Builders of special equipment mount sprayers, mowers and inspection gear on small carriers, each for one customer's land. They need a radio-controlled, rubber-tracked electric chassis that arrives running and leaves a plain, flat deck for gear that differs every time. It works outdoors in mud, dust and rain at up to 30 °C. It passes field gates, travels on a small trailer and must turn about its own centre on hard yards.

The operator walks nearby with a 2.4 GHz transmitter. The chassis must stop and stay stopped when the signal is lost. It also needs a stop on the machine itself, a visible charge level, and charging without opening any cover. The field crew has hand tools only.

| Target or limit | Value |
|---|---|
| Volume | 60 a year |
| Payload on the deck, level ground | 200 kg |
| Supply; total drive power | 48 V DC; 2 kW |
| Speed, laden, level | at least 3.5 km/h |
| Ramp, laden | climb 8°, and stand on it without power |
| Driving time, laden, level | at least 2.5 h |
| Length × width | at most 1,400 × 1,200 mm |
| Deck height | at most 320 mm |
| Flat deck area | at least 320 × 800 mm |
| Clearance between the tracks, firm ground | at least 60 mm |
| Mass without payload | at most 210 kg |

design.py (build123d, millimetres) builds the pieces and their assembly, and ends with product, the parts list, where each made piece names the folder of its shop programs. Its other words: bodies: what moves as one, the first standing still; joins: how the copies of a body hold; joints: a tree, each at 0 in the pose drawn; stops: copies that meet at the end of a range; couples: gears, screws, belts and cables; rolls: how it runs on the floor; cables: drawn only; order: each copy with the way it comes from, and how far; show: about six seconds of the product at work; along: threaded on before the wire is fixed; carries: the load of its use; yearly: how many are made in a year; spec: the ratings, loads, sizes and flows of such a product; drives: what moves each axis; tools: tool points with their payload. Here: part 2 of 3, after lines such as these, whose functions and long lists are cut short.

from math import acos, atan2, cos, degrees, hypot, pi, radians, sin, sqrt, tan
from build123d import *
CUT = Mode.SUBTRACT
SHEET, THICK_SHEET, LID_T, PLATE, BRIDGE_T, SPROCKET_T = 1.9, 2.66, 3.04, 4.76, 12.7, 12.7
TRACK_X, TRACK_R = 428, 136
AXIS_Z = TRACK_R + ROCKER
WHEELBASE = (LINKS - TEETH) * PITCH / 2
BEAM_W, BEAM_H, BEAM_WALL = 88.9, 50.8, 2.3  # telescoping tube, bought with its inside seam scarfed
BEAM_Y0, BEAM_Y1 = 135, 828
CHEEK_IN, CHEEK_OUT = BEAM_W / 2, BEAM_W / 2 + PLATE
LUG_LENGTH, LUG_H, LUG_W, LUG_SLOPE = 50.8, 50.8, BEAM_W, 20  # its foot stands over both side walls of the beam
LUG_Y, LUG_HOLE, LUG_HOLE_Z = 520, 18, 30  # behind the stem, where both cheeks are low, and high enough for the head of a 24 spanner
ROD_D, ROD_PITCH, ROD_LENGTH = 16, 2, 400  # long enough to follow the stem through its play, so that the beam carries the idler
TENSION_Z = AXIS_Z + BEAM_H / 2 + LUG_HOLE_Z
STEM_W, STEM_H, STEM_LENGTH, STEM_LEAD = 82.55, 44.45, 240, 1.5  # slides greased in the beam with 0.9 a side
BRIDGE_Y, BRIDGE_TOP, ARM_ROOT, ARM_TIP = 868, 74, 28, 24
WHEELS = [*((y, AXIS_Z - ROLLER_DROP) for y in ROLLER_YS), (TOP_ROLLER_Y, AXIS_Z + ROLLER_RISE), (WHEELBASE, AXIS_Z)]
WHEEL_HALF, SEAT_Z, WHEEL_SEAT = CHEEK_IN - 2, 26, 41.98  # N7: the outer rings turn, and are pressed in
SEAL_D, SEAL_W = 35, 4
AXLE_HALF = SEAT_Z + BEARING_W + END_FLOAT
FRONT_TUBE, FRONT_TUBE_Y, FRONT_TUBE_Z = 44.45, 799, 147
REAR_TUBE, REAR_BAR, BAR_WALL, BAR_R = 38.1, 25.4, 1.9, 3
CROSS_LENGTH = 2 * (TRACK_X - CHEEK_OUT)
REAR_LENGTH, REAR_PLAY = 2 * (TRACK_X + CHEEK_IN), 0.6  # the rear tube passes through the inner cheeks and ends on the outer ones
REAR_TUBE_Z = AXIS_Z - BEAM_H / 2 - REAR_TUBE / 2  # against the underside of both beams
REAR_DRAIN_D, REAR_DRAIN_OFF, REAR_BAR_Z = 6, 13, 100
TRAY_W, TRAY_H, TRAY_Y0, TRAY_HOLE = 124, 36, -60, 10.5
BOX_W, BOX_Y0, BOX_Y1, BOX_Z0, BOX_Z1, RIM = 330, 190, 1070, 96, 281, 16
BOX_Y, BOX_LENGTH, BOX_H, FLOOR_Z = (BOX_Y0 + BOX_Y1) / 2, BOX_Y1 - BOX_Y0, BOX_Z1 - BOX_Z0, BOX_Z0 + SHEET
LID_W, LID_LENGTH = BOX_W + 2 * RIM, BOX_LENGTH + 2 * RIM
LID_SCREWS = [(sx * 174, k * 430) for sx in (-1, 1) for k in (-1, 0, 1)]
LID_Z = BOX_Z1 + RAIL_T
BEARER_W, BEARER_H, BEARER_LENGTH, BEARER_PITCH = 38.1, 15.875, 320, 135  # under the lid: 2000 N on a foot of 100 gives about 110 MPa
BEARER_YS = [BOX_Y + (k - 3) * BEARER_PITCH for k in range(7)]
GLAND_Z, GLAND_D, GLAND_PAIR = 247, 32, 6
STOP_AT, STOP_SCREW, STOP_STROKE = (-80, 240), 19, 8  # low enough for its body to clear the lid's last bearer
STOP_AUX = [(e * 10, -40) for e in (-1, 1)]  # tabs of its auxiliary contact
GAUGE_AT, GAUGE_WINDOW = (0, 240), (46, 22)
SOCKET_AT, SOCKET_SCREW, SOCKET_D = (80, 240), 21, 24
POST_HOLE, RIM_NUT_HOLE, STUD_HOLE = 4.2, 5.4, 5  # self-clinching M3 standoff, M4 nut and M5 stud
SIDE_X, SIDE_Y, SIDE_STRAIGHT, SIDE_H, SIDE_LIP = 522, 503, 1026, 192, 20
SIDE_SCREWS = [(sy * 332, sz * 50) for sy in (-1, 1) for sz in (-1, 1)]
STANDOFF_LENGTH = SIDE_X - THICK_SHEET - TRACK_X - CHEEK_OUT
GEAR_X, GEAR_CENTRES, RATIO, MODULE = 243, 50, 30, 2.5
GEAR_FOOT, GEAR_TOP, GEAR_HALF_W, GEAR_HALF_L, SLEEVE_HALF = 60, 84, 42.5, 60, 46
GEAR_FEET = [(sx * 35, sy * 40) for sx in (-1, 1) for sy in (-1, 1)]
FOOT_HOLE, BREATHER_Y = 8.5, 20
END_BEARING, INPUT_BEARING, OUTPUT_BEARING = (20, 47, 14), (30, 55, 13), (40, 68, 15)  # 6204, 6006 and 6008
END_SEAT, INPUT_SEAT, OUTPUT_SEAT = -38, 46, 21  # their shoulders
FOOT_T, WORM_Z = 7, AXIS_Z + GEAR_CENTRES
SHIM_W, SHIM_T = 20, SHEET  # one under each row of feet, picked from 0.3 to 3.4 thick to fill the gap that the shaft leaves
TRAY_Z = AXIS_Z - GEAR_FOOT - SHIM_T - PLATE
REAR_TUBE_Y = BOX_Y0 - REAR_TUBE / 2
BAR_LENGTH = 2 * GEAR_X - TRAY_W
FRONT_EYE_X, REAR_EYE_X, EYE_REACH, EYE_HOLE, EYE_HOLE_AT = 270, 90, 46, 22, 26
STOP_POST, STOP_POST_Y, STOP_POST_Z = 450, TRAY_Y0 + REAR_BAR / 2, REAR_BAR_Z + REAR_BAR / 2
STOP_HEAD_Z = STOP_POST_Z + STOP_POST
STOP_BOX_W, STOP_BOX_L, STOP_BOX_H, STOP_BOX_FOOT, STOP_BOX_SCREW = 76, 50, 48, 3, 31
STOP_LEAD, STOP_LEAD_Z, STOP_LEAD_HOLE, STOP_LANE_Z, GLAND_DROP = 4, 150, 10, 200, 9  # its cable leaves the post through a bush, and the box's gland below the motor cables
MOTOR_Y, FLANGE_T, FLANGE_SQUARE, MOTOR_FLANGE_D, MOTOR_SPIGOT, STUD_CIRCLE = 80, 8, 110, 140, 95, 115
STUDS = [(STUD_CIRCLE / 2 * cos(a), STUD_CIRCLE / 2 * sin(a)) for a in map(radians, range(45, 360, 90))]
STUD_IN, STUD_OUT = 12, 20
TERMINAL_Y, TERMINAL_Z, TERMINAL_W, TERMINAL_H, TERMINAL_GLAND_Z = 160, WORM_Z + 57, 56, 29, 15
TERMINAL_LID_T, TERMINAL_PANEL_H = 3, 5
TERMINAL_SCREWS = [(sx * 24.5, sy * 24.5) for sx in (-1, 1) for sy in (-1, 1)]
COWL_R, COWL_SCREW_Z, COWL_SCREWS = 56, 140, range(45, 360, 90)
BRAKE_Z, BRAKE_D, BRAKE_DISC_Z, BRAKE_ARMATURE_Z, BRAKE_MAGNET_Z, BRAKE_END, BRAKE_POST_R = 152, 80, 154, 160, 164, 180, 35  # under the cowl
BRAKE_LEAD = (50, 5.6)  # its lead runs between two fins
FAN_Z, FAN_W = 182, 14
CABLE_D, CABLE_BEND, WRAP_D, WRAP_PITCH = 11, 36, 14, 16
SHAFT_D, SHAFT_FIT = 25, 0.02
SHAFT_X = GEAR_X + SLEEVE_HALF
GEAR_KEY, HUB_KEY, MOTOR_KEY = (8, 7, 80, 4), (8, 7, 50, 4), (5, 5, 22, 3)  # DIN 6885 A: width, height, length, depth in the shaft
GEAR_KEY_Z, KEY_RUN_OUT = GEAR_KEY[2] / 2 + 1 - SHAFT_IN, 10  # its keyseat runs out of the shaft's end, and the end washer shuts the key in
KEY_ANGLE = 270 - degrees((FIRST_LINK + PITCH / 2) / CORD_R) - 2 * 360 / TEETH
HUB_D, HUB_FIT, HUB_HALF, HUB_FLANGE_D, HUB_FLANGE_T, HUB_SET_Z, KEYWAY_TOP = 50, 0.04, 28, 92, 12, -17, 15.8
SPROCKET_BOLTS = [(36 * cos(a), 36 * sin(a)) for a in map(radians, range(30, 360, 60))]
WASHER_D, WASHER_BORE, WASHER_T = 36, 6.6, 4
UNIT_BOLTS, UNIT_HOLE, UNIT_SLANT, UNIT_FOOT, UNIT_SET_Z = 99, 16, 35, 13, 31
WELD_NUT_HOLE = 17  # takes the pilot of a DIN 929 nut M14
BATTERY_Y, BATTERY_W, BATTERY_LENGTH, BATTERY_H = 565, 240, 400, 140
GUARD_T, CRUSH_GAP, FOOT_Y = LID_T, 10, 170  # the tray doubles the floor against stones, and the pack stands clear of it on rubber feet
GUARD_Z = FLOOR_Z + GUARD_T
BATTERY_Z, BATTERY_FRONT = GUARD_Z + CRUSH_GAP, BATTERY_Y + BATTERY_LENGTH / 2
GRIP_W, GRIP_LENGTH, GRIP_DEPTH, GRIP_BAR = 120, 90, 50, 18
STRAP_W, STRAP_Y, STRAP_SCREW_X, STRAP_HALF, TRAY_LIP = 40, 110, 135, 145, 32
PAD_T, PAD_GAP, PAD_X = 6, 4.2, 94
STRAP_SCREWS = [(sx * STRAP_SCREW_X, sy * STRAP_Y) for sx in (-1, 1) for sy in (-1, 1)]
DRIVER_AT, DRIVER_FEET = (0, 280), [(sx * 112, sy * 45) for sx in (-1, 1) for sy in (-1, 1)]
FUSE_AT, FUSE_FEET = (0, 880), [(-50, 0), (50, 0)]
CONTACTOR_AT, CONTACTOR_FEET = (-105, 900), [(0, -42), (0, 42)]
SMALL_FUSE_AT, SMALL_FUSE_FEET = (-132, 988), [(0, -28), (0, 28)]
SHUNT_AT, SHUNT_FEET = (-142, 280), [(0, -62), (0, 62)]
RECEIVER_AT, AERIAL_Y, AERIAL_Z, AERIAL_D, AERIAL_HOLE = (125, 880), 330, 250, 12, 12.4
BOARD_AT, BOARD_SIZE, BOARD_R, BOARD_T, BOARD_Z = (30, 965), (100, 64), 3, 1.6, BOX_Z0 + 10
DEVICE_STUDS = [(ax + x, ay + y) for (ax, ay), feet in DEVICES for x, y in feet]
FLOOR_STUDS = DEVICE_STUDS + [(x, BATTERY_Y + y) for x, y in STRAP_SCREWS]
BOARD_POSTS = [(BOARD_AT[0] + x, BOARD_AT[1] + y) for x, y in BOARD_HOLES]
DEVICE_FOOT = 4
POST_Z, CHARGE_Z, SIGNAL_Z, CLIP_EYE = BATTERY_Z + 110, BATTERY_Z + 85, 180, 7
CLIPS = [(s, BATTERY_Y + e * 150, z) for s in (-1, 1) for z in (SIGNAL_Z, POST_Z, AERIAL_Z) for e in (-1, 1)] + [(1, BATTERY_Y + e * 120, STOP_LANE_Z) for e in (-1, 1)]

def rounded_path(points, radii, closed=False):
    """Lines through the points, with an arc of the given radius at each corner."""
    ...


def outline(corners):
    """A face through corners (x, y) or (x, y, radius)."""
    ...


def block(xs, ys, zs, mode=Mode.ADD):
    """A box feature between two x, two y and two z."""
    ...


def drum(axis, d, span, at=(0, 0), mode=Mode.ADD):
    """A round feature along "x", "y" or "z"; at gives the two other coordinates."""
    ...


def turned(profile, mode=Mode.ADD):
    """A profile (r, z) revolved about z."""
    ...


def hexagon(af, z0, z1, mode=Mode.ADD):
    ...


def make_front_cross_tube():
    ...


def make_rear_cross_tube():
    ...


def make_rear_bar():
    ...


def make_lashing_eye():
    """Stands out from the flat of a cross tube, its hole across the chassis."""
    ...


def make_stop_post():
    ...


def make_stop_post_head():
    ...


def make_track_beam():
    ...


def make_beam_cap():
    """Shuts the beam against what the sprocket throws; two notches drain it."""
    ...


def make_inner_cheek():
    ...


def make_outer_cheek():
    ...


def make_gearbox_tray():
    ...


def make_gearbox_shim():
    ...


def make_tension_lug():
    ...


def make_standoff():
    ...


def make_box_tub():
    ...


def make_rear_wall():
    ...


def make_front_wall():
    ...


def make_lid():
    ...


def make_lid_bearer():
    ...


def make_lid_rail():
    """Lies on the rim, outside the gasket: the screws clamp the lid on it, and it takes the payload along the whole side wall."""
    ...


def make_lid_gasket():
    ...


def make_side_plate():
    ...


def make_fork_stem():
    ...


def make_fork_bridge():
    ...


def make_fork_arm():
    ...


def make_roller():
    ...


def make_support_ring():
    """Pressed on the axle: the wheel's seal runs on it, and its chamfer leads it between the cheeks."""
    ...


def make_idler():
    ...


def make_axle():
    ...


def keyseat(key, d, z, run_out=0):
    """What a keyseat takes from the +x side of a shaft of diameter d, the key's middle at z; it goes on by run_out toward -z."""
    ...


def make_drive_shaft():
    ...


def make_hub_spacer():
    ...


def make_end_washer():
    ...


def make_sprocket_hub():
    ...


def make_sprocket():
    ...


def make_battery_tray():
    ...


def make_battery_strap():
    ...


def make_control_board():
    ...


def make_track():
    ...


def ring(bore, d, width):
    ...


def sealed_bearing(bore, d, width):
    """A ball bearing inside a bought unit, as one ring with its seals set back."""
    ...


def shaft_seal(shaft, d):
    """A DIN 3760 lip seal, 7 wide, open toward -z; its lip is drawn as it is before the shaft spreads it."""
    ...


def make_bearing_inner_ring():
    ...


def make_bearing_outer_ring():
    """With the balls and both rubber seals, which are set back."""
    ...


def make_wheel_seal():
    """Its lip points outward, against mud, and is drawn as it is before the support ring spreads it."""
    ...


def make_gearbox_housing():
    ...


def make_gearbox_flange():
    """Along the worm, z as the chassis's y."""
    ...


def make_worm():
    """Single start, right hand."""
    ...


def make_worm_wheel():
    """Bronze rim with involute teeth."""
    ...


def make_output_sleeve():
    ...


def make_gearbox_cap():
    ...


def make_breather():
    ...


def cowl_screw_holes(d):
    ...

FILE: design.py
def make_motor_housing():
    with BuildPart() as piece:
        turned([(0, -3), (MOTOR_SPIGOT / 2, -3), (MOTOR_SPIGOT / 2, 0), (MOTOR_FLANGE_D / 2, 0), (MOTOR_FLANGE_D / 2, 9, 1), (44, 9, 2), (44, 18), (52, 22), (52, 28), (46, 28),
                (46, 146), (40, 152), (0, 152)])
        with BuildSketch(Plane.XY.offset(28)):
            with PolarLocations(49, 28):
                Rectangle(10, 2.4)
        extrude(amount=116)
        with BuildSketch(Plane.XY.offset(136)):  # four lugs carry the cowl; the air leaves between them, along the fins
            with PolarLocations(51, 4, 45):
                Rectangle(12, 10)
            Circle(55, mode=Mode.INTERSECT)
        extrude(amount=8)
        for a in map(radians, range(45, 360, 90)):  # tie-bolt lugs
            drum("z", 11, (20, 36), (52 * cos(a), 52 * sin(a)))
            drum("z", 7, (16, 20), (52 * cos(a), 52 * sin(a)))
            drum("z", 9, (120, 136), (52 * cos(a), 52 * sin(a)))
        block((MOTOR_FLANGE_D / 2 - 2, MOTOR_FLANGE_D / 2 + 2), (-4, 4), (1, 8))  # mark for the top of the flange
        middle = TERMINAL_Y - MOTOR_Y
        block((38, TERMINAL_Z - WORM_Z), (-25, 25), (middle - 25, middle + 25))
        for d, span in ((84, (24, 138)), (40, (6, 24)), (40, (138, 150)), (18, (-3, 152))):
            drum("z", d, span, mode=CUT)
        drum("x", 14, (0, TERMINAL_Z - WORM_Z), (0, middle), CUT)
        drum("z", 4, (middle, middle + 25), BRAKE_LEAD, CUT)
        add(cowl_screw_holes(3), mode=CUT)
        for at in STUDS:
            drum("z", 15, (0, STUD_IN + 1), at)
            drum("z", 8, (0, STUD_IN + 1), at, CUT)
    return piece.part


def make_motor_stator():
    with BuildPart() as piece:  # twelve slots
        with BuildSketch(Plane.XY.offset(42)):
            Circle(42)
            Circle(23, mode=CUT)
            with PolarLocations(0, 12):
                add(outline([(22, -1), (25, -1), (25, -3), (35, -5.5), (35, 5.5), (25, 3), (25, 1), (22, 1)]), mode=CUT)
        extrude(amount=74)
    return piece.part


def make_motor_winding():
    with BuildPart() as piece:
        for z in (30, 116):
            turned([(25, z, 3), (38, z, 3), (38, z + 12, 3), (25, z + 12, 3)])
        with BuildSketch(Plane.XY.offset(40)):
            with PolarLocations(0, 12):
                add(outline([(26, -3), (34.5, -5), (34.5, 5), (26, 3)]))
        extrude(amount=78)
    return piece.part


def make_hall_board():
    with BuildPart() as piece:  # three Hall sensors
        turned([(14, 132), (42, 132), (42, 133.6), (14, 133.6)])
        with Locations((0, 0, 126)), PolarLocations(20, 3, 0, 180):
            Box(2, 4, 12)
    return piece.part


def make_motor_rotor():
    with BuildPart() as piece:
        turned([(0, -30), (6, -30), (6.99, -29), (6.99, 0), (8.5, 0), (8.5, 18), (10.5, 18), (10.5, 42), (22.5, 42), (22.5, 116), (10.5, 116), (10.5, 138), (8.5, 138), (8.5, FAN_Z + FAN_W), (0, FAN_Z + FAN_W)])
        add(keyseat(MOTOR_KEY, 14, -16), mode=CUT)
    return piece.part


def make_brake_magnet():
    """Back plate, three posts and the pot with its coil and springs."""
    with BuildPart() as piece:
        for span in ((BRAKE_Z, BRAKE_DISC_Z), (BRAKE_MAGNET_Z, BRAKE_END)):
            drum("z", BRAKE_D, span)
        with Locations((0, 0, (BRAKE_Z + BRAKE_END) / 2)), PolarLocations(BRAKE_POST_R, 3):
            Cylinder(3, BRAKE_END - BRAKE_Z)
        drum("z", 22, (BRAKE_Z, BRAKE_END), mode=CUT)
    return piece.part


def make_brake_armature():
    """Drawn pulled in by the coil; without current the springs clamp the disc with it."""
    with BuildPart() as piece:
        with BuildSketch(Plane.XY.offset(BRAKE_ARMATURE_Z)):
            Circle(BRAKE_D / 2)
            Circle(11, mode=CUT)
            with PolarLocations(BRAKE_POST_R, 3):
                Circle(3.1, mode=CUT)
        extrude(amount=BRAKE_MAGNET_Z - BRAKE_ARMATURE_Z)
    return piece.part


def make_brake_disc():
    with BuildPart() as piece:  # lined on both faces and splined to the rotor
        turned([(8.5, BRAKE_DISC_Z + 0.1), (31, BRAKE_DISC_Z + 0.1), (31, BRAKE_ARMATURE_Z - 0.1), (8.5, BRAKE_ARMATURE_Z - 0.1)])
    return piece.part


def make_motor_fan():
    with BuildPart() as piece:
        with BuildSketch():
            Circle(15)
            with PolarLocations(30, 7):
                Rectangle(33, 2)
            Circle(8.5, mode=CUT)
        extrude(amount=FAN_W)
    return piece.part


def make_fan_cowl():
    with BuildPart() as piece:
        turned([(COWL_R - 1, 136), (COWL_R, 136), (COWL_R, 200, 16), (0, 200), (0, 199), (COWL_R - 1, 199, 15)])
        add(cowl_screw_holes(3.4), mode=CUT)
        with BuildSketch(Plane.XY.offset(198)):
            with GridLocations(10, 10, 7, 7) as grid:
                holes = [place for place in grid.local_locations if place.position.length < 34]
            with Locations(*holes):
                Rectangle(7, 7)
        extrude(amount=3, mode=CUT)
    return piece.part


def make_terminal_box():
    """Upright, its gland toward -x."""
    half, gland = TERMINAL_W / 2, (0, TERMINAL_GLAND_Z)
    with BuildPart() as piece:
        with BuildSketch():
            RectangleRounded(TERMINAL_W, TERMINAL_W, 5)
        extrude(amount=TERMINAL_H)
        with BuildSketch():
            RectangleRounded(TERMINAL_W + 4, TERMINAL_W + 4, 6)
        extrude(amount=2)
        extrude(Plane.YZ.offset(-half) * Pos(*gland) * outline([(12.5 * cos(k * pi / 3), 12.5 * sin(k * pi / 3)) for k in range(6)]), -6)
        drum("x", 19, (-half - 20, -half), gland)
        block((7 - half, half - 7), (3 - half, half - 3), (3, TERMINAL_H), CUT)
        drum("x", CABLE_D + 0.2, (-half - 20, 0), gland, CUT)
        drum("z", 14, (0, 3), mode=CUT)
        for at in TERMINAL_SCREWS:
            drum("z", 3, (TERMINAL_H - 8, TERMINAL_H), at, CUT)
    return piece.part


def make_terminal_block():
    with BuildPart() as piece:  # three phase studs
        block((0, 19), (-22, 22), (3, 21))
        for y in (-14, 0, 14):
            drum("z", 6, (21, 26), (10, y))
    return piece.part


def make_terminal_lid():
    with BuildPart() as piece:
        with BuildSketch():
            RectangleRounded(TERMINAL_W + 8, TERMINAL_W + 8, 6)
        extrude(amount=TERMINAL_LID_T)
        fillet(piece.edges().group_by(Axis.Z)[-1], 1)
        with BuildSketch(Plane.XY.offset(TERMINAL_LID_T)):  # raised panel, with a rib on each side between the screws
            RectangleRounded(TERMINAL_W - 14, TERMINAL_W + 2, 3)
            with GridLocations(TERMINAL_W - 5, 0, 2, 1):
                RectangleRounded(4, TERMINAL_W - 18, 1.5)
        extrude(amount=TERMINAL_PANEL_H - TERMINAL_LID_T)
        for at in TERMINAL_SCREWS:
            drum("z", 3.4, (0, TERMINAL_LID_T), at, CUT)
    return piece.part


def rating_plate(w, h):
    with BuildPart() as piece:
        with BuildSketch():
            RectangleRounded(w, h, 2)
        extrude(amount=0.8)
    return piece.part


# ---------------------------------------------------------------- bought: flange bearing UCFL205

def make_bearing_housing():
    half = UNIT_BOLTS / 2
    with BuildPart() as piece:
        extrude(outline([(half + 31, 0, 15), (0, 42, 34), (-half - 31, 0, 15), (0, -42, 34)]), UNIT_FOOT)
        turned([(0, 0), (33, 0), (31, 27, 3), (0, 27)])
        for d, span in ((34, (0, 27)), (46, (0, 8.5)), (46, (23.5, 27))):
            drum("z", d, span, mode=CUT)
        with GridLocations(UNIT_BOLTS, 0, 2, 1):
            Cylinder(UNIT_HOLE / 2, 2 * UNIT_FOOT, mode=CUT)
        drum("y", 6, (30, 41), (0, 18))  # grease nipple
    return piece.part


def make_bearing_insert():
    with BuildPart() as piece:
        turned([(SHAFT_D / 2, 2.5), (SHAFT_D / 2 + 0.7, 1.8), (16.97, 1.8), (16.97, 35.8), (SHAFT_D / 2 + 0.7, 35.8), (SHAFT_D / 2, 35.1)])
        drum("x", 6, (0, 17), (0, UNIT_SET_Z), CUT)
    return piece.part


# ---------------------------------------------------------------- bought: electrics

def make_battery():
    front = BATTERY_LENGTH / 2
    with BuildPart() as piece:
        Box(BATTERY_W, BATTERY_LENGTH, BATTERY_H, align=(Align.CENTER, Align.CENTER, Align.MIN))
        fillet(piece.edges().filter_by(Axis.Y), 6)
        for x in (25, 85):
            drum("y", 20, (front, front + 8), (x, POST_Z - BATTERY_Z))
        block((44, 66), (front, front + 8), (CHARGE_Z - BATTERY_Z - 8, CHARGE_Z - BATTERY_Z + 8))
        for y in (-STRAP_Y, STRAP_Y):  # two sunk carrying handles
            block((-GRIP_W / 2, GRIP_W / 2), (y - GRIP_LENGTH / 2, y + GRIP_LENGTH / 2), (BATTERY_H - GRIP_DEPTH, BATTERY_H), CUT)
            drum("x", GRIP_BAR, (-GRIP_W / 2, GRIP_W / 2), (y, BATTERY_H - GRIP_BAR / 2 - 1))
    return piece.part


def make_driver_heat_sink():
    with BuildPart() as piece:
        block((-120, 120), (-60, 60), (0, DEVICE_FOOT))
        block((-80, 80), (-56, 56), (0, 8))
        for s in (-1, 1):
            block((s * 80, s * 84), (-60, 60), (0, 46))
            with Locations((s * 92, 0, 23)), GridLocations(0, 9, 1, 14):
                Box(18, 3, 46)
        for at in DRIVER_FEET:
            drum("z", 5.5, (0, DEVICE_FOOT), at, CUT)
    return piece.part


def make_driver_board():
    with BuildPart() as piece:
        block((-79, 79), (-56, 56), (8, 9.6))
    return piece.part


def make_driver_parts():
    """Sockets, terminals, capacitors and twelve transistors on their carrier."""
    with BuildPart() as piece:
        block((-74, 74), (-8, -2), (0, 3))
        block((-3, 3), (-50, 50), (0, 3))
        block((-32, 32), (36, 54), (0, 24))
        block((-74, 74), (-53, -47), (0, 3))
        for s in (-1, 1):
            block((s * 58, s * 74), (-20, -6), (0, 14))
            block((s * 30, s * 60), (-2, 26), (0, 28))
            for x in (14, 42):
                drum("z", 22, (0, 34), (s * x, -38))
            with Locations((s * 75, 0, 10)), GridLocations(0, 17, 1, 6):
                Box(4.5, 10, 20)
            block((s * 73, s * 77), (-50, 48), (0, 3))
    return piece.part


def make_shunt_regulator():
    with BuildPart() as piece:
        block((-17, 17), (-70, 70), (0, DEVICE_FOOT))
        block((-17, 17), (-52, 52), (0, 45))
        block((-8, 8), (20, 50), (45, 55))
        for at in SHUNT_FEET:
            drum("z", 5.5, (0, DEVICE_FOOT), at, CUT)
    return piece.part


def make_fuse_holder():
    with BuildPart() as piece:
        block((-58, 58), (-18, 18), (0, DEVICE_FOOT))
        block((-38, 38), (-18, 18), (0, 16))
        block((-14, 14), (-11, 11), (0, 26))
        for s in (-1, 1):
            drum("z", 14, (0, 30), (s * 25, 0))
        for at in FUSE_FEET:
            drum("z", 5.5, (0, DEVICE_FOOT), at, CUT)
    return piece.part


def make_control_fuse():
    with BuildPart() as piece:
        block((-9, 9), (-35, 35), (0, DEVICE_FOOT))
        block((-9, 9), (-20, 20), (0, 18))
        block((-3, 3), (-9, 9), (0, 30))
        for at in SMALL_FUSE_FEET:
            drum("z", 5.5, (0, DEVICE_FOOT), at, CUT)
    return piece.part


def make_battery_pad():
    with BuildPart() as piece:  # drawn before it is squeezed
        block((-STRAP_W / 2, STRAP_W / 2), (-STRAP_W / 2, STRAP_W / 2), (0, PAD_T))
    return piece.part


def make_battery_foot():
    with BuildPart() as piece:
        block((-STRAP_W / 2, STRAP_W / 2), (-STRAP_W / 2, STRAP_W / 2), (0, CRUSH_GAP))
    return piece.part


def make_cable_clip():
    """z out of the wall, the cable along x."""
    with BuildPart() as piece:
        block((-10, 10), (-10, 10), (0, 2.5))
        drum("x", 10.4, (-4, 4), (0, CLIP_EYE))
        drum("x", 7.2, (-4, 4), (0, CLIP_EYE), CUT)
        block((-4, 4), (-1.5, 1.5), (CLIP_EYE, 2 * CLIP_EYE), CUT)
    return piece.part


def make_contactor():
    with BuildPart() as piece:
        block((-22, 22), (-50, 50), (0, DEVICE_FOOT))
        drum("z", 56, (0, 50))
        block((-22, 22), (-30, 30), (50, 76))
        block((20, 34), (10, 22), (30, 42))
        for s in (-1, 1):
            drum("z", 14, (70, 88), (0, s * 17))
        for at in CONTACTOR_FEET:
            drum("z", 5.5, (0, DEVICE_FOOT), at, CUT)
    return piece.part


def make_receiver():
    with BuildPart() as piece:
        with BuildSketch():
            RectangleRounded(33, 47, 3)
        extrude(amount=15)
    return piece.part


def make_aerial():
    with BuildPart() as piece:  # a flat disc high on each side wall, sheltered by the rim
        turned([(0, -5), (19, -5, 3), (23, 0), (AERIAL_D / 2, 0), (AERIAL_D / 2, 14), (0, 14)])
    return piece.part


def make_disconnect():
    """z out of the wall, from its inner face."""
    with BuildPart() as piece:
        block((-32, 32), (-24, 24), (-72, 0))
        for s in (-1, 1):
            drum("z", 14, (-80, -72), (s * 20, 0))
            drum("z", 5, (-12, 0), (s * STOP_SCREW, 0), CUT)
        for x, z in STOP_AUX:
            block((x - 3, x + 3), (-30, -24), (z - 3, z + 3))
        drum("z", 13, (0, 12))
        drum("z", 10.1, (-10, 12), mode=CUT)
        drum("z", 16, (-14 - STOP_STROKE, -10), mode=CUT)
    return piece.part


def make_disconnect_plunger():
    with BuildPart() as piece:
        turned([(0, -14), (7.9, -14), (7.9, -10), (5, -10), (5, 30), (4, 30), (4, 40), (0, 40)])
    return piece.part


def make_stop_knob():
    with BuildPart() as piece:
        turned([(4, 30), (9, 30), (10, 40), (21, 43, 1), (21, 50, 4), (0, 54), (0, 44), (4, 44)])
    return piece.part


def make_gauge():
    """z out of the wall, from its outer face; two spring catches hold it."""
    w, h = GAUGE_WINDOW
    with BuildPart() as piece:
        with BuildSketch():
            RectangleRounded(w + 6, h + 6, 3)
        extrude(amount=2.5)
        block((4 - w / 2, w / 2 - 4), (3 - h / 2, h / 2 - 3), (2, 2.5), CUT)
        with BuildSketch():
            RectangleRounded(w, h, 1)
        extrude(amount=-18)
        for s in (-1, 1):
            extrude(Plane.XZ * outline([(s * w / 2, -SHEET - 0.25), (s * (w / 2 + 0.8), -SHEET - 0.25), (s * w / 2, -8)]), 4, both=True)
            block((s * (w / 2 - 2.4), s * (w / 2 - 1.2)), (-5, 5), (-14, -0.5), CUT)
    return piece.part


def make_charging_socket():
    """z out of the wall, from its outer face, with its flap shut."""
    with BuildPart() as piece:
        extrude(outline([(SOCKET_SCREW + 12, 0, 6), (0, 21, 17), (-SOCKET_SCREW - 12, 0, 6), (0, -21, 17)]), 3)
        turned([(0, -26), (SOCKET_D / 2, -26), (SOCKET_D / 2, 3), (15, 3), (15, 10, 2), (0, 10)])
        drum("x", 7, (-9, 9), (15, 6))
        block((-4, 4), (-20, -12), (7, 10))
        for s in (-1, 1):
            drum("z", 4.5, (0, 3), (s * SOCKET_SCREW, 0), CUT)
    return piece.part


def make_rear_stop_box():
    with BuildPart() as piece:
        with BuildSketch():
            RectangleRounded(STOP_BOX_W, STOP_BOX_L, 4)
            with GridLocations(2 * STOP_BOX_SCREW, 0, 2, 1):
                Circle(2.25, mode=CUT)
        extrude(amount=STOP_BOX_FOOT)
        block((-24, 24), (-24, 24), (0, STOP_BOX_H))
    return piece.part


def make_rear_stop_knob():
    h = STOP_BOX_H
    with BuildPart() as piece:
        turned([(0, h), (8, h), (8, h + 8), (20, h + 10, 1), (20, h + 18, 4), (0, h + 24)])
    return piece.part


def make_cable_bush():
    """z out of the post, from its outer face."""
    bore, neck = STOP_LEAD / 2 + 0.5, STOP_LEAD_HOLE / 2
    with BuildPart() as piece:
        turned([(bore, -BAR_WALL), (neck, -BAR_WALL), (neck, 0), (neck + 2, 0), (neck + 2, 2), (bore, 2)])
    return piece.part


def make_gland():
    """M32 x 1.5 with a three-hole seal, its thread toward -z."""
    with BuildPart() as piece:
        turned([(0, -10), (GLAND_D / 2, -10), (GLAND_D / 2, 8), (16, 18, 4), (0, 18)])
        hexagon(36, 0, 4)
        hexagon(34, 7, 14)
        for s in (-1, 1):
            drum("z", CABLE_D + 0.2, (-10, 18), (s * GLAND_PAIR, 0), CUT)
        drum("z", STOP_LEAD + 0.2, (-10, 18), (0, -GLAND_DROP), CUT)
    return piece.part


def motor_cable(s):
    """From the driver through the gland, in a loop behind the box, to the terminal block."""
    loop = {-1: [(6, 108, GLAND_Z), (58, 92, 188), (125, 112, 220), (164, TERMINAL_Y, TERMINAL_Z + TERMINAL_GLAND_Z)],
            1: [(6, 140, GLAND_Z), (72, 120, 200), (128, 134, 222), (160, TERMINAL_Y, TERMINAL_Z + TERMINAL_GLAND_Z)]}[s]
    plug = (45, DRIVER_AT[1] + 12)
    inside = [(*plug, FLOOR_Z + 37.6), (*plug, GLAND_Z), (GLAND_PAIR, BOX_Y0 + 32, GLAND_Z)]
    points = [(s * x, y, z) for x, y, z in (*inside, *loop, (GEAR_X, *loop[-1][1:]))]
    return rounded_path(points, [CABLE_BEND] * len(points))


def spiral_wrap(s, start):
    """A plastic strip wound round the motor cable, from start behind the gland to the terminal box."""
    path = Wire(motor_cable(s))
    at = lambda length: (path @ (length / path.length), path % (length / path.length))
    first = next(k for k in range(999) if at(k)[0].Y < BOX_Y0 - 18) + start
    last = path.length - TERMINAL_W / 2 - 21
    strip, rails = 0.93 * WRAP_PITCH, [[], [], [], []]
    for k in range(int((last - first - strip) / WRAP_PITCH * 8)):
        for rail, (r, ahead) in zip(rails, ((CABLE_D / 2, 0), (WRAP_D / 2, 0), (WRAP_D / 2, strip), (CABLE_D / 2, strip))):
            centre, way = at(first + k * WRAP_PITCH / 8 + ahead)
            side = way.cross(Vector(0, 0, 1)).normalized()
            rail.append(centre + (side * cos(k * pi / 4) + way.cross(side) * sin(k * pi / 4)) * r)
    edges = [Edge.make_spline(rail, parameters=list(range(len(rail)))) for rail in rails]
    faces = [Face.make_surface_from_curves(edges[k - 1], edges[k]) for k in range(4)]
    faces += [Face.make_surface_from_curves(Edge.make_line(rails[0][k], rails[1][k]), Edge.make_line(rails[3][k], rails[2][k])) for k in (0, -1)]
    with BuildPart() as piece:
        add(Solid(Shell(faces)).fix())
    return piece.part


def make_left_spiral_wrap():
    return spiral_wrap(-1, 26)


def make_right_spiral_wrap():
    return spiral_wrap(1, 26)


# ---------------------------------------------------------------- standard parts

HEXAGONS = {4: (7, 2.8, 3.2), 5: (8, 3.5, 4.7), 6: (10, 4, 5.2), 8: (13, 5.3, 6.8), 12: (18, 7.5, 10.8), 14: (21, 8.8, 12.8), 16: (24, 10, 14.8)}  # across flats, bolt head, nut
COLLARS = {4: 1.8, 5: 1.5, 8: 2.4, 12: 3.6}  # of nylon-insert nuts
WASHERS = {8: (8.4, 16, 1.6), 12: (13, 24, 2.5), 14: (15, 28, 2.5)}  # bore, outside, thickness
THICK_WASHER = (8.4, 21, 4)  # DIN 7349 M8
SPRING_WASHERS = {6: (6.1, 11.8, 1.6), 8: (8.1, 14.8, 2), 14: (14.2, 24.1, 3)}  # DIN 127 B, pressed flat


def shank(d, length):
    turned([(0, 0), (0, -length), (d / 2 - 0.6, -length), (d / 2, 0.6 - length), (d / 2, 0)])


def bevelled_hexagon(af, height):
    hexagon(af, 0, height)
    bevel = 0.062 * af
    turned([(0, 0), (af / 2, 0), (af * 0.58, bevel), (af * 0.58, height - bevel), (af / 2, height), (0, height)], Mode.INTERSECT)


def hex_bolt(d, length):
    with BuildPart() as piece:
        bevelled_hexagon(*HEXAGONS[d][:2])
        shank(d, length)
    return piece.part


def nut(d, af=None, height=None, collar=0):
    af, height = af or HEXAGONS[d][0], height or HEXAGONS[d][2]
    with BuildPart() as piece:
        bevelled_hexagon(af, height)
        if collar:
            turned([(0, height), (0.47 * af, height), (0.4 * af, height + collar), (0, height + collar)])
        drum("z", d, (0, height + collar), mode=CUT)
    return piece.part


def cap_screw(d, length):
    head, key = {6: (10, 5), 8: (13, 6)}[d]
    with BuildPart() as piece:
        turned([(0, 0), (head / 2, 0), (head / 2, 0.9 * d), (head / 2 - 0.1 * d, d), (0, d)])
        hexagon(key, 0.45 * d, d, CUT)
        shank(d, length)
    return piece.part


def pan_screw(d, length):
    head, height = {3: (5.6, 2.4), 4: (8, 3.1), 5: (9.5, 3.7)}[d]
    with BuildPart() as piece:
        turned([(0, 0), (head / 2, 0), (head / 2, height, 0.55 * height), (0, height)])
        with Locations((0, 0, height)), PolarLocations(0, 2, 0, 180):
            Box(d, 0.2 * d, height, mode=CUT)
        shank(d, length)
    return piece.part


def set_screw(d, length):
    with BuildPart() as piece:
        shank(d, length)
        hexagon(d / 2, -0.39 * length, 0, CUT)
    return piece.part


def stud(d, length):
    with BuildPart() as piece:
        shank(d, length)
    return piece.part


def make_floor_stud():
    with BuildPart() as piece:
        turned([(0, -1.1), (3.9, -1.1), (3.9, 0), (STUD_HOLE / 2, 0), (STUD_HOLE / 2, 14.4), (STUD_HOLE / 2 - 0.6, 15), (0, 15)])
    return piece.part


def make_rim_nut():
    with BuildPart() as piece:
        drum("z", 7.9, (0, 2))
        drum("z", RIM_NUT_HOLE, (-0.9, 0))
        drum("z", 4, (-0.9, 2), mode=CUT)
    return piece.part


def make_board_standoff():
    with BuildPart() as piece:
        drum("z", POST_HOLE, (0, 10))
        drum("z", 3, (3.5, 10), mode=CUT)
    return piece.part


def make_weld_nut():
    with BuildPart() as piece:
        bevelled_hexagon(22, 11)
        drum("z", WELD_NUT_HOLE - 0.25, (-1.8, 0))
        drum("z", 14, (-1.8, 11), mode=CUT)
    return piece.part


def parallel_key(key):
    """Lying on the +x side of a shaft, its underside at x = 0."""
    width, height, length, _ = key
    with BuildPart() as piece:
        with BuildSketch(Plane.YZ):
            SlotOverall(length, width, rotation=90)
        extrude(amount=height)
        chamfer(piece.faces().sort_by(Axis.X)[0].edges(), 0.3)
    return piece.part


# ---------------------------------------------------------------- places

def across(x, y, z, way, angle=0):
    """z along the chassis's x, toward way; x turned by angle from forward to up."""
    return Plane((x, y, z), x_dir=(0, cos(radians(angle)), sin(radians(angle))), z_dir=(way, 0, 0)).location


def along(x, y, z, way=1):
    """z along the chassis's y, x up."""
    return Plane((x, y, z), x_dir=(0, 0, 1), z_dir=(0, way, 0)).location


def facing(x, y, z, way=1):
    """z along the chassis's y, y up."""
    return Plane((x, y, z), x_dir=(-way, 0, 0), z_dir=(0, way, 0)).location


def on_drive(s, x, way=1):
    """On the drive axis at x from the middle, z outward (or inward), x toward the keys."""
    return across(s * x, 0, AXIS_Z, s * way, KEY_ANGLE)


S = (-1, 1)
DOWN, RADIAL = Rot(180, 0, 0), Rot(0, 90, 0)
WHEEL_ENDS = [across(s * TRACK_X, y, z, e) for s in S for y, z in WHEELS for e in S]
UNITS = [across(s * (TRACK_X + e * CHEEK_OUT), 0, AXIS_Z, s * e, UNIT_SLANT) for s in S for e in S]
INSERTS = [on_drive(s, TRACK_X + e * CHEEK_OUT, e) for s in S for e in S]
UNIT_BOLT_PLACES = [unit * Pos(e * UNIT_BOLTS / 2, 0, 0) for unit in UNITS for e in S]
SPROCKET_PLACES = [on_drive(s, TRACK_X - SPROCKET_T / 2) * Pos(x, y, 0) * DOWN for s in S for x, y in SPROCKET_BOLTS]
GEARS = [Pos(s * GEAR_X, 0, AXIS_Z) for s in S]
WORMS = [along(s * GEAR_X, 0, WORM_Z) for s in S]
MOTORS = [along(s * GEAR_X, MOTOR_Y, WORM_Z) for s in S]
TERMINALS = [Pos(s * GEAR_X, TERMINAL_Y, TERMINAL_Z) * Rot(0, 0, 90 - 90 * s) for s in S]
STUD_PLACES = [motor * Pos(x, y, 0) * DOWN for motor in MOTORS for x, y in STUDS]
FOOT_PLACES = [Pos(s * GEAR_X + x, y, TRAY_Z) for s in S for x, y in GEAR_FEET]

SIDE_PLACES = [across(s * SIDE_X, SIDE_Y + y, AXIS_Z + z, s) for s in S for y, z in SIDE_SCREWS]
AERIALS = [across(s * BOX_W / 2, AERIAL_Y, AERIAL_Z, -s) for s in S]
STOP, GAUGE, SOCKET = (facing(x, BOX_Y1, z) for x, z in (STOP_AT, GAUGE_AT, SOCKET_AT))
REAR_STOP = Pos(0, STOP_POST_Y, STOP_HEAD_Z + THICK_SHEET)
EYES = [across(s * FRONT_EYE_X - BRIDGE_T / 2, FRONT_TUBE_Y + FRONT_TUBE / 2, FRONT_TUBE_Z, 1) for s in S]
EYES += [across(s * REAR_EYE_X - BRIDGE_T / 2, REAR_TUBE_Y - REAR_TUBE / 2, REAR_TUBE_Z, 1, 180) for s in S]

if __name__ == "__main__":
    front_cross_tube, rear_cross_tube, rear_bar, track_beam = make_front_cross_tube(), make_rear_cross_tube(), make_rear_bar(), make_track_beam()
    inner_cheek, outer_cheek, gearbox_tray, tension_lug, standoff = make_inner_cheek(), make_outer_cheek(), make_gearbox_tray(), make_tension_lug(), make_standoff()
    box_tub, rear_wall, front_wall, lid, lid_gasket, side_plate = make_box_tub(), make_rear_wall(), make_front_wall(), make_lid(), make_lid_gasket(), make_side_plate()
    fork_stem, fork_bridge, fork_arm, roller, idler, axle = make_fork_stem(), make_fork_bridge(), make_fork_arm(), make_roller(), make_idler(), make_axle()
    drive_shaft, end_washer, sprocket_hub, sprocket, track = make_drive_shaft(), make_end_washer(), make_sprocket_hub(), make_sprocket(), make_track()
    battery_tray, battery_strap, control_board = make_battery_tray(), make_battery_strap(), make_control_board()
    gearbox_housing, gearbox_flange, worm, worm_wheel = make_gearbox_housing(), make_gearbox_flange(), make_worm(), make_worm_wheel()
    output_sleeve, gearbox_cap, breather = make_output_sleeve(), make_gearbox_cap(), make_breather()
    output_bearing, input_bearing, end_bearing = sealed_bearing(*OUTPUT_BEARING), sealed_bearing(*INPUT_BEARING), sealed_bearing(*END_BEARING)
    output_seal, input_seal, small_bearing = shaft_seal(*OUTPUT_BEARING[:2]), shaft_seal(INPUT_BEARING[0], 47), sealed_bearing(17, 40, 12)
    motor_housing, motor_stator, motor_winding, hall_board = make_motor_housing(), make_motor_stator(), make_motor_winding(), make_hall_board()
    motor_rotor, motor_fan, fan_cowl = make_motor_rotor(), make_motor_fan(), make_fan_cowl()
    terminal_box, terminal_block, terminal_lid = make_terminal_box(), make_terminal_block(), make_terminal_lid()
    motor_plate, gearbox_plate = rating_plate(38, 52), rating_plate(24, 20)
    brake_magnet, brake_armature, brake_disc = make_brake_magnet(), make_brake_armature(), make_brake_disc()
    bearing_housing, bearing_insert = make_bearing_housing(), make_bearing_insert()
    inner_ring, outer_ring, wheel_seal, support_ring = make_bearing_inner_ring(), make_bearing_outer_ring(), make_wheel_seal(), make_support_ring()
    beam_cap, gearbox_shim, hub_spacer, lid_bearer = make_beam_cap(), make_gearbox_shim(), make_hub_spacer(), make_lid_bearer()
    thick_washer, washer_8, washer_12, washer_14 = (ring(*sizes) for sizes in (THICK_WASHER, *WASHERS.values()))
    spring_washer_6, spring_washer_8, spring_washer_14 = (ring(*sizes) for sizes in SPRING_WASHERS.values())
    lock_nut_4, lock_nut_5, lock_nut_8, lock_nut_12 = (nut(d, collar=collar) for d, collar in COLLARS.items())
    side_screw, foot_bolt, unit_bolt, tension_rod, nut_16 = hex_bolt(6, 12), hex_bolt(8, 30), hex_bolt(14, 35), stud(ROD_D, ROD_LENGTH), nut(ROD_D)
    end_screw, sprocket_screw, motor_stud, set_screw_6, set_screw_8 = cap_screw(6, 20), cap_screw(8, 25), stud(8, STUD_IN + STUD_OUT), set_screw(6, 6), set_screw(8, 10)
    screw_3, lid_screw, screw_4, screw_5 = pan_screw(3, 6), pan_screw(4, 10), pan_screw(4, 12), pan_screw(5, 12)
    rim_nut, floor_stud, board_post, weld_nut = make_rim_nut(), make_floor_stud(), make_board_standoff(), make_weld_nut()
    lid_rail, battery_pad, battery_foot, cable_clip = make_lid_rail(), make_battery_pad(), make_battery_foot(), make_cable_clip()
    aerial, aerial_nut, terminal_screw = make_aerial(), nut(AERIAL_D, 18, 6), pan_screw(3, 10)
    gear_key, hub_key, motor_key = parallel_key(GEAR_KEY), parallel_key(HUB_KEY), parallel_key(MOTOR_KEY)
    lashing_eye, stop_post, stop_post_head = make_lashing_eye(), make_stop_post(), make_stop_post_head()

    assembly = Compound(children=[
        Pos(0, BOX_Y, BOX_Z0) * box_tub,  # Box tub-1
        Pos(0, BOX_Y0, BOX_Z0) * rear_wall,  # Rear wall-1
        Pos(0, BOX_Y1, BOX_Z0) * Rot(0, 0, 180) * front_wall,  # Front wall-1
        *[Pos(s * LID_W / 2, BOX_Y, BOX_Z1) * Rot(0, 0, 90 - 90 * s) * lid_rail for s in S],  # Lid rail
        Pos(0, BOX_Y, BOX_Z1) * lid_gasket,  # Lid gasket-1
        Pos(0, BOX_Y, LID_Z) * lid,  # Lid-1
        *[across(-BEARER_LENGTH / 2, y, LID_Z - BEARER_H / 2, 1) * lid_bearer for y in BEARER_YS],  # Lid bearer
        *[Pos(x, BOX_Y + y, LID_Z + LID_T) * lid_screw for x, y in LID_SCREWS],  # Lid screw
        *[Pos(x, BOX_Y + y, BOX_Z1 - SHEET) * DOWN * rim_nut for x, y in LID_SCREWS],  # Rim nut
        across(-CROSS_LENGTH / 2, FRONT_TUBE_Y, FRONT_TUBE_Z, 1) * front_cross_tube,  # Front cross tube-1
        across(-REAR_LENGTH / 2, REAR_TUBE_Y, REAR_TUBE_Z, 1) * rear_cross_tube,  # Rear cross tube-1
        across(-BAR_LENGTH / 2, TRAY_Y0 + REAR_BAR / 2, REAR_BAR_Z, 1) * rear_bar,  # Rear bar-1
        Pos(0, STOP_POST_Y, STOP_POST_Z) * stop_post,  # Stop post-1
        Pos(0, STOP_POST_Y, STOP_HEAD_Z) * stop_post_head,  # Stop post head-1
        *[place * lashing_eye for place in EYES],  # Lashing eye
        *[Pos(s * GEAR_X, 0, TRAY_Z) * gearbox_tray for s in S],  # Gearbox tray
        *[facing(s * TRACK_X, BEAM_Y0, AXIS_Z) * track_beam for s in S],  # Track beam
        *[facing(s * TRACK_X, BEAM_Y0, AXIS_Z, -1) * beam_cap for s in S],  # Beam cap
        *[across(s * (TRACK_X - CHEEK_IN - PLATE / 2) - PLATE / 2, 0, AXIS_Z, 1) * inner_cheek for s in S],  # Inner cheek
        *[across(s * (TRACK_X + CHEEK_IN + PLATE / 2) - PLATE / 2, 0, AXIS_Z, 1) * outer_cheek for s in S],  # Outer cheek
        *[place * Pos(0, 0, -PLATE) * DOWN * weld_nut for place in UNIT_BOLT_PLACES],  # Weld nut
        *[Pos(s * TRACK_X, LUG_Y, AXIS_Z + BEAM_H / 2) * tension_lug for s in S],  # Tension lug
        *[place * Pos(0, 0, -THICK_SHEET - STANDOFF_LENGTH) * standoff for place in SIDE_PLACES],  # Standoff
        *[across(s * SIDE_X, SIDE_Y, AXIS_Z, -s) * side_plate for s in S],  # Side plate
        *[place * side_screw for place in SIDE_PLACES],  # Side screw
        *[Pos(s * TRACK_X, 0, AXIS_Z) * track for s in S],  # Track
        *[facing(s * TRACK_X, BRIDGE_Y - STEM_LENGTH, AXIS_Z) * fork_stem for s in S],  # Fork stem
        *[facing(s * TRACK_X, BRIDGE_Y, AXIS_Z) * fork_bridge for s in S],  # Fork bridge
        *[across(s * TRACK_X + e * CHEEK_IN, WHEELBASE, AXIS_Z, e) * fork_arm for s in S for e in S],  # Fork arm
        *[along(s * TRACK_X, BRIDGE_Y + BRIDGE_T, TENSION_Z) * tension_rod for s in S],  # Tension rod
        *[along(s * TRACK_X, BRIDGE_Y, TENSION_Z, -1) * nut_16 for s in S],  # Rod jam nut
        *[along(s * TRACK_X, LUG_Y + LUG_LENGTH, TENSION_Z) * nut_16 for s in S],  # Tension nut
        *[along(s * TRACK_X, LUG_Y, TENSION_Z, -1) * nut_16 for s in S],  # Tension lock nut
        *[across(s * TRACK_X, y, z, 1) * roller for s in S for y, z in WHEELS[:-1]],  # Roller
        *[across(s * TRACK_X, *WHEELS[-1], 1) * idler for s in S],  # Idler
        *[across(s * TRACK_X, y, z, 1) * axle for s in S for y, z in WHEELS],  # Axle
        *[end * Pos(0, 0, SEAT_Z) * inner_ring for end in WHEEL_ENDS],  # Bearing inner ring
        *[end * Pos(0, 0, SEAT_Z) * outer_ring for end in WHEEL_ENDS],  # Bearing outer ring
        *[end * Pos(0, 0, WHEEL_HALF - SEAL_W) * wheel_seal for end in WHEEL_ENDS],  # Wheel seal
        *[end * Pos(0, 0, AXLE_HALF) * support_ring for end in WHEEL_ENDS],  # Support ring
        *[end * Pos(0, 0, CHEEK_OUT) * washer_12 for end in WHEEL_ENDS],  # Axle washer
        *[end * Pos(0, 0, CHEEK_OUT + WASHERS[12][2]) * lock_nut_12 for end in WHEEL_ENDS],  # Axle nut
        *[on_drive(s, SHAFT_X) * drive_shaft for s in S],  # Drive shaft
        *[on_drive(s, SHAFT_X) * Pos(SHAFT_D / 2 - GEAR_KEY[3], 0, GEAR_KEY_Z) * gear_key for s in S],  # Gearbox key
        *[on_drive(s, TRACK_X) * Pos(SHAFT_D / 2 - HUB_KEY[3], 0, 0) * hub_key for s in S],  # Hub key
        *[on_drive(s, GEAR_X - SLEEVE_HALF, -1) * end_washer for s in S],  # End washer
        *[on_drive(s, GEAR_X - SLEEVE_HALF - WASHER_T, -1) * spring_washer_6 for s in S],  # End spring washer
        *[on_drive(s, GEAR_X - SLEEVE_HALF - WASHER_T - SPRING_WASHERS[6][2], -1) * end_screw for s in S],  # End screw
        *[on_drive(s, TRACK_X) * sprocket_hub for s in S],  # Sprocket hub
        *[on_drive(s, TRACK_X + e * HUB_HALF, e) * hub_spacer for s in S for e in S],  # Hub spacer
        *[on_drive(s, TRACK_X - SPROCKET_T / 2) * sprocket for s in S],  # Sprocket
        *[place * spring_washer_8 for place in SPROCKET_PLACES],  # Sprocket spring washer
        *[place * Pos(0, 0, SPRING_WASHERS[8][2]) * sprocket_screw for place in SPROCKET_PLACES],  # Sprocket screw
        *[on_drive(s, TRACK_X + HUB_SET_Z) * RADIAL * Pos(0, 0, SHAFT_D / 2 - HUB_KEY[3] + HUB_KEY[1] + 10) * set_screw_8 for s in S],  # Hub set screw
        *[unit * bearing_housing for unit in UNITS],  # Flange bearing housing
        *[insert * bearing_insert for insert in INSERTS],  # Flange bearing insert
        *[insert * Pos(0, 0, UNIT_SET_Z) * RADIAL * Pos(0, 0, (SHAFT_D - SHAFT_FIT) / 2 + 6) * set_screw_6 for insert in INSERTS],  # Bearing set screw
        *[place * Pos(0, 0, UNIT_FOOT) * washer_14 for place in UNIT_BOLT_PLACES],  # Flange bearing washer
        *[place * Pos(0, 0, UNIT_FOOT + WASHERS[14][2]) * spring_washer_14 for place in UNIT_BOLT_PLACES],  # Flange bearing spring washer
        *[place * Pos(0, 0, UNIT_FOOT + WASHERS[14][2] + SPRING_WASHERS[14][2]) * unit_bolt for place in UNIT_BOLT_PLACES],  # Flange bearing bolt
        *[gear * gearbox_housing for gear in GEARS],  # Gearbox housing
        *[place * gearbox_flange for place in WORMS],  # Gearbox flange
        *[place * Pos(0, 0, -GEAR_HALF_L) * gearbox_cap for place in WORMS],  # Gearbox cap
        *[gear * Pos(0, BREATHER_Y, GEAR_TOP - 2) * breather for gear in GEARS],  # Breather
        *[facing(s * GEAR_X, 1.5 - GEAR_HALF_L, AXIS_Z + 1, -1) * gearbox_plate for s in S],  # Gearbox rating plate
        *[place * worm for place in WORMS],  # Worm
        *[place * Pos(0, 0, END_SEAT - END_BEARING[2]) * end_bearing for place in WORMS],  # Worm end bearing
        *[place * Pos(0, 0, INPUT_SEAT) * input_bearing for place in WORMS],  # Worm input bearing
        *[place * Pos(0, 0, GEAR_HALF_L + 3) * input_seal for place in WORMS],  # Input seal
        *[on_drive(s, GEAR_X) * worm_wheel for s in S],  # Worm wheel
        *[on_drive(s, GEAR_X) * output_sleeve for s in S],  # Output sleeve
        *[across(s * GEAR_X + e * OUTPUT_SEAT, 0, AXIS_Z, e) * output_bearing for s in S for e in S],  # Output bearing
        *[across(s * GEAR_X + e * (SLEEVE_HALF - 8.5), 0, AXIS_Z, e) * output_seal for s in S for e in S],  # Output seal
        *[Pos(s * GEAR_X + x, 0, TRAY_Z + PLATE) * gearbox_shim for s in S for x, y in GEAR_FEET if y > 0],  # Gearbox shim
        *[place * DOWN * thick_washer for place in FOOT_PLACES],  # Gearbox washer
        *[place * DOWN * Pos(0, 0, THICK_WASHER[2]) * foot_bolt for place in FOOT_PLACES],  # Gearbox bolt
        *[place * Pos(0, 0, PLATE + SHIM_T + FOOT_T) * Rot(0, 0, 90) * lock_nut_8 for place in FOOT_PLACES],  # Gearbox nut
        *[motor * motor_housing for motor in MOTORS],  # Motor housing
        *[motor * motor_stator for motor in MOTORS],  # Motor stator
        *[motor * motor_winding for motor in MOTORS],  # Motor winding
        *[motor * hall_board for motor in MOTORS],  # Hall sensor board
        *[motor * motor_rotor for motor in MOTORS],  # Motor rotor
        *[motor * Pos(0, 0, z) * small_bearing for motor in MOTORS for z in (6, 138)],  # Motor bearing
        *[motor * brake_magnet for motor in MOTORS],  # Brake magnet
        *[motor * brake_armature for motor in MOTORS],  # Brake armature
        *[motor * brake_disc for motor in MOTORS],  # Brake disc
        *[motor * Pos(0, 0, FAN_Z) * motor_fan for motor in MOTORS],  # Motor fan
        *[motor * fan_cowl for motor in MOTORS],  # Fan cowl
        *[motor * Rot(0, 0, a) * Pos(COWL_R, 0, COWL_SCREW_Z) * RADIAL * screw_3 for motor in MOTORS for a in COWL_SCREWS],  # Cowl screw
        *[place * terminal_box for place in TERMINALS],  # Terminal box
        *[place * terminal_block for place in TERMINALS],  # Terminal block
        *[place * Pos(0, 0, TERMINAL_H) * terminal_lid for place in TERMINALS],  # Terminal lid
        *[place * Pos(x, y, TERMINAL_H + TERMINAL_LID_T) * terminal_screw for place in TERMINALS for x, y in TERMINAL_SCREWS],  # Terminal screw
        *[place * Pos(0, 0, TERMINAL_H + TERMINAL_PANEL_H) * motor_plate for place in TERMINALS],  # Motor rating plate
        *[motor * Pos(7 - MOTOR_KEY[3], 0, -16) * motor_key for motor in MOTORS],  # Motor key
        *[place * Pos(0, 0, STUD_OUT) * motor_stud for place in STUD_PLACES],  # Motor stud
        *[place * Pos(0, 0, FLANGE_T) * washer_8 for place in STUD_PLACES],  # Motor washer
        *[place * Pos(0, 0, FLANGE_T + WASHERS[8][2]) * lock_nut_8 for place in STUD_PLACES],  # Motor nut
        make_left_spiral_wrap(),  # Left spiral wrap-1
        make_right_spiral_wrap(),  # Right spiral wrap-1
        facing(0, BOX_Y0, GLAND_Z, -1) * make_gland(),  # Cable gland-1
        facing(0, BOX_Y0 + SHEET, GLAND_Z) * nut(GLAND_D, 36, 5),  # Gland nut-1
        Pos(0, BATTERY_Y, FLOOR_Z) * battery_tray,  # Battery tray-1
        *[Pos(s * PAD_X, BATTERY_Y + e * FOOT_Y, GUARD_Z) * battery_foot for e in S for s in S],  # Battery foot
        Pos(0, BATTERY_Y, BATTERY_Z) * make_battery(),  # Battery-1
        *[Pos(0, BATTERY_Y + e * STRAP_Y, GUARD_Z) * battery_strap for e in S],  # Battery strap
        *[Pos(s * PAD_X, BATTERY_Y + e * STRAP_Y, BATTERY_Z + BATTERY_H) * battery_pad for e in S for s in S],  # Battery pad
        *[Pos(x, y, BOX_Z0) * floor_stud for x, y in FLOOR_STUDS],  # Floor stud
        *[Pos(x, y, FLOOR_Z + DEVICE_FOOT) * lock_nut_5 for x, y in DEVICE_STUDS],  # Floor nut
        *[Pos(x, BATTERY_Y + y, GUARD_Z + THICK_SHEET) * lock_nut_5 for x, y in STRAP_SCREWS],  # Strap nut
        *[across(s * (BOX_W / 2 - SHEET), y, z, -s) * cable_clip for s, y, z in CLIPS],  # Cable clip
        Pos(*DRIVER_AT, FLOOR_Z) * make_driver_heat_sink(),  # Driver heat sink-1
        Pos(*DRIVER_AT, FLOOR_Z) * make_driver_board(),  # Driver board-1
        Pos(*DRIVER_AT, FLOOR_Z + 9.6) * make_driver_parts(),  # Driver power stage-1
        Pos(*SHUNT_AT, FLOOR_Z) * make_shunt_regulator(),  # Shunt regulator-1
        Pos(*FUSE_AT, FLOOR_Z) * make_fuse_holder(),  # Fuse holder-1
        Pos(*SMALL_FUSE_AT, FLOOR_Z) * make_control_fuse(),  # Control fuse-1
        Pos(*CONTACTOR_AT, FLOOR_Z) * make_contactor(),  # Contactor-1
        Pos(*RECEIVER_AT, FLOOR_Z) * make_receiver(),  # Receiver-1
        *[place * aerial for place in AERIALS],  # Aerial
        *[place * Pos(0, 0, SHEET) * aerial_nut for place in AERIALS],  # Aerial nut
        *[Pos(x, y, BOX_Z0) * board_post for x, y in BOARD_POSTS],  # Board standoff
        Pos(*BOARD_AT, BOARD_Z) * control_board,  # Control board-1
        *[Pos(x, y, BOARD_Z + BOARD_T) * screw_3 for x, y in BOARD_POSTS],  # Board screw
        STOP * Pos(0, 0, -SHEET) * make_disconnect(),  # Disconnect switch-1
        STOP * Pos(0, 0, -SHEET) * make_disconnect_plunger(),  # Disconnect plunger-1
        STOP * Pos(0, 0, -SHEET) * make_stop_knob(),  # Stop knob-1
        *[STOP * Pos(e * STOP_SCREW, 0, 0) * screw_5 for e in S],  # Disconnect screw
        GAUGE * make_gauge(),  # Battery gauge-1
        SOCKET * make_charging_socket(),  # Charging socket-1
        *[SOCKET * Pos(e * SOCKET_SCREW, 0, 3) * screw_4 for e in S],  # Socket screw
        *[SOCKET * Pos(e * SOCKET_SCREW, 0, -SHEET) * DOWN * lock_nut_4 for e in S],  # Socket nut
        facing(0, STOP_POST_Y + REAR_BAR / 2, STOP_LEAD_Z) * make_cable_bush(),  # Cable bush-1
        REAR_STOP * make_rear_stop_box(),  # Rear stop box-1
        REAR_STOP * make_rear_stop_knob(),  # Rear stop knob-1
        *[REAR_STOP * Pos(e * STOP_BOX_SCREW, 0, STOP_BOX_FOOT) * screw_4 for e in S],  # Rear stop screw
        *[REAR_STOP * Pos(e * STOP_BOX_SCREW, 0, -THICK_SHEET) * DOWN * lock_nut_4 for e in S],  # Rear stop nut
    ])

# ---------------------------------------------------------------- the product

def copies(name, count, first=1):
    return [f"{name}-{k}" for k in range(first, first + count)]


def of_side(side, *names, each=1):
    """The copies on one side: 0 is the left, 1 the right."""
    return [copy for name in names for copy in copies(name, each, side * each + 1)]


def made(name, material, finish, **more):
    return {name: {"folder": name.lower().replace(" ", "_"), "material": material, "finish": finish, **more}}


def thread(d, pitch, start, end, male=False):
    return {"male": male, "d": d, "pitch": pitch, "from": list(start), "to": list(end)}


def unit(name, parts):
    """The parts of one bought unit: (piece, material, finish, grams, threads...)."""
    return {piece: {"bought": name, "material": material, "finish": finish, "grams": grams, **({"threads": threads} if threads else {})} for piece, material, finish, grams, *threads in parts}


def put(names, way, travel):
    return {"put": names, "from": list(way), "travel": travel}


def cable(d, finish, edges):
    ends = [(edge @ t, edge % t) for edge in edges for t in ((0, 0.5) if edge.geom_type == GeomType.CIRCLE else (0,))] + [(edges[-1] @ 1, edges[-1] % 1)]
    return {"d": d, "finish": finish, "through": [["frame", [round(v, 2) for v in p], [round(v, 3) for v in way]] for p, way in ends]}


def wire(d, finish, *points):
    return cable(d, finish, rounded_path(points, [3.3 * d] * len(points)))


BLACK, GREEN, BLUE, ZINC, PLASTIC = "#141518 paint", "#5cb043 paint", "#1d4f9e paint", "zinc steel", "black plastic"
S235, DC01, C45, ALLOY, RACE = "mild steel S235", "steel DC01", "steel C45", "aluminium A380", "bearing steel 100Cr6"
UP, BELOW, FRONT, BEHIND = (0, 0, 1), (0, 0, -1), (0, 1, 0), (0, -1, 0)

pieces = {
    **{k: v for name in ("Front cross tube", "Rear cross tube", "Rear bar", "Track beam", "Beam cap", "Inner cheek", "Outer cheek", "Gearbox tray", "Tension lug", "Standoff",
                         "Lid", "Lid bearer", "Fork stem", "Fork bridge", "Fork arm", "Lashing eye", "Stop post", "Stop post head") for k, v in made(name, S235, BLACK).items()},
    **{k: v for name in ("Box tub", "Rear wall", "Front wall", "Lid rail") for k, v in made(name, DC01, BLACK).items()},
    **made("Side plate", S235, GREEN),
    **made("Lid gasket", "foam", "black foam"),
    **made("Roller", C45, BLACK),
    **made("Support ring", "stainless steel 303", "stainless steel"),
    **made("Idler", "ductile iron", BLACK),
    **made("Axle", C45, ZINC),
    **made("Drive shaft", C45, ZINC),
    **made("End washer", C45, ZINC),
    **made("Sprocket hub", C45, BLACK),
    **made("Hub spacer", S235, ZINC),
    **made("Gearbox shim", "galvanised steel DX51D", ZINC),
    **made("Sprocket", "wear steel 450 HB", BLACK),
    **made("Battery tray", DC01, ZINC),
    **made("Battery strap", S235, ZINC),
    **made("Control board", "FR4", "green"),
    **unit("rubber track 150 x 60 x 45, steel cord and cores", [("Track", "rubber", "#3a3c40 rubber", 16000)]),
    **unit("worm gearbox size 50 (NMRV 050), 30:1, 84 N m at 1400 rpm, 64 N m at 2800 rpm, hollow output 25, input bore 14 in a 63 B5 flange, synthetic oil", [
        ("Gearbox housing", ALLOY, BLUE, 1490), ("Gearbox flange", ALLOY, BLUE, 220), ("Gearbox cap", "rubber NBR", "#3a3c40 rubber", 12), ("Breather", "PA6", "#d02a30 plastic", 2),
        ("Worm", "case-hardening steel 16MnCr5", "steel", 460), ("Worm wheel", "phosphor bronze", "bronze", 490), ("Output sleeve", "ductile iron", "steel", 680),
        ("Worm end bearing", RACE, "steel", 105), ("Worm input bearing", RACE, "steel", 115), ("Output bearing", RACE, "steel", 190),
        ("Gearbox rating plate", "aluminium 5052-H32", "aluminium", 1), ("Input seal", "rubber NBR", "black rubber", 10), ("Output seal", "rubber NBR", "#77797c rubber", 22)]),
    **unit("brushless DC motor 48 V 1000 W 3000 rpm 3.2 N m (8 peak) with Hall sensors, thermistor and spring-applied brake 2 N m, flange 140 tapped M8, shaft 14", [
        ("Motor housing", ALLOY, BLACK, 1490, *(thread(8, 1.25, (x, y, 0), (x, y, STUD_IN + 1)) for x, y in STUDS),
         *(thread(3, 0.5, *((r * cos(a), r * sin(a), COWL_SCREW_Z) for r in (COWL_R - 1, COWL_R - 7))) for a in map(radians, COWL_SCREWS))),
        ("Terminal box", ALLOY, BLACK, 100, *(thread(3, 0.5, (x, y, TERMINAL_H), (x, y, TERMINAL_H - 8)) for x, y in TERMINAL_SCREWS)), ("Motor stator", "electrical steel M400-50A", "steel", 1600),
        ("Motor winding", "copper", "copper", 750), ("Hall sensor board", "FR4", "green plastic", 15), ("Motor rotor", C45, "steel", 1180), ("Motor bearing", RACE, "steel", 65),
        ("Motor fan", "PP", "white plastic", 35), ("Fan cowl", DC01, BLACK, 260), ("Terminal block", "bakelite", "#7a4a22 plastic", 40),
        ("Terminal lid", ALLOY, BLACK, 55), ("Motor rating plate", "aluminium 5052-H32", "aluminium", 4),
        ("Brake magnet", S235, ZINC, 600), ("Brake armature", C45, "steel", 140), ("Brake disc", "bakelite", "#5a4a3a plastic", 35)]),
    **unit("sealed ball bearing 6004-2RS C3", [("Bearing inner ring", RACE, "steel", 22), ("Bearing outer ring", RACE, "steel", 47)]),
    **unit("lip seal G 35 x 42 x 4, packed with grease", [("Wheel seal", "rubber NBR", "black rubber", 4)]),
    **unit("flange bearing unit UCFL205, sealed", [("Flange bearing housing", "cast iron", "#1c5a40 paint", 480),
                                                   ("Flange bearing insert", RACE, "steel", 120, thread(6, 1, (17, 0, UNIT_SET_Z), (SHAFT_D / 2, 0, UNIT_SET_Z)))]),
    **unit("lithium battery pack 48 V 50 Ah with BMS protection, thermistor and two sunk handles", [("Battery", "ABS", "#2a62b8 plastic", 17000)]),
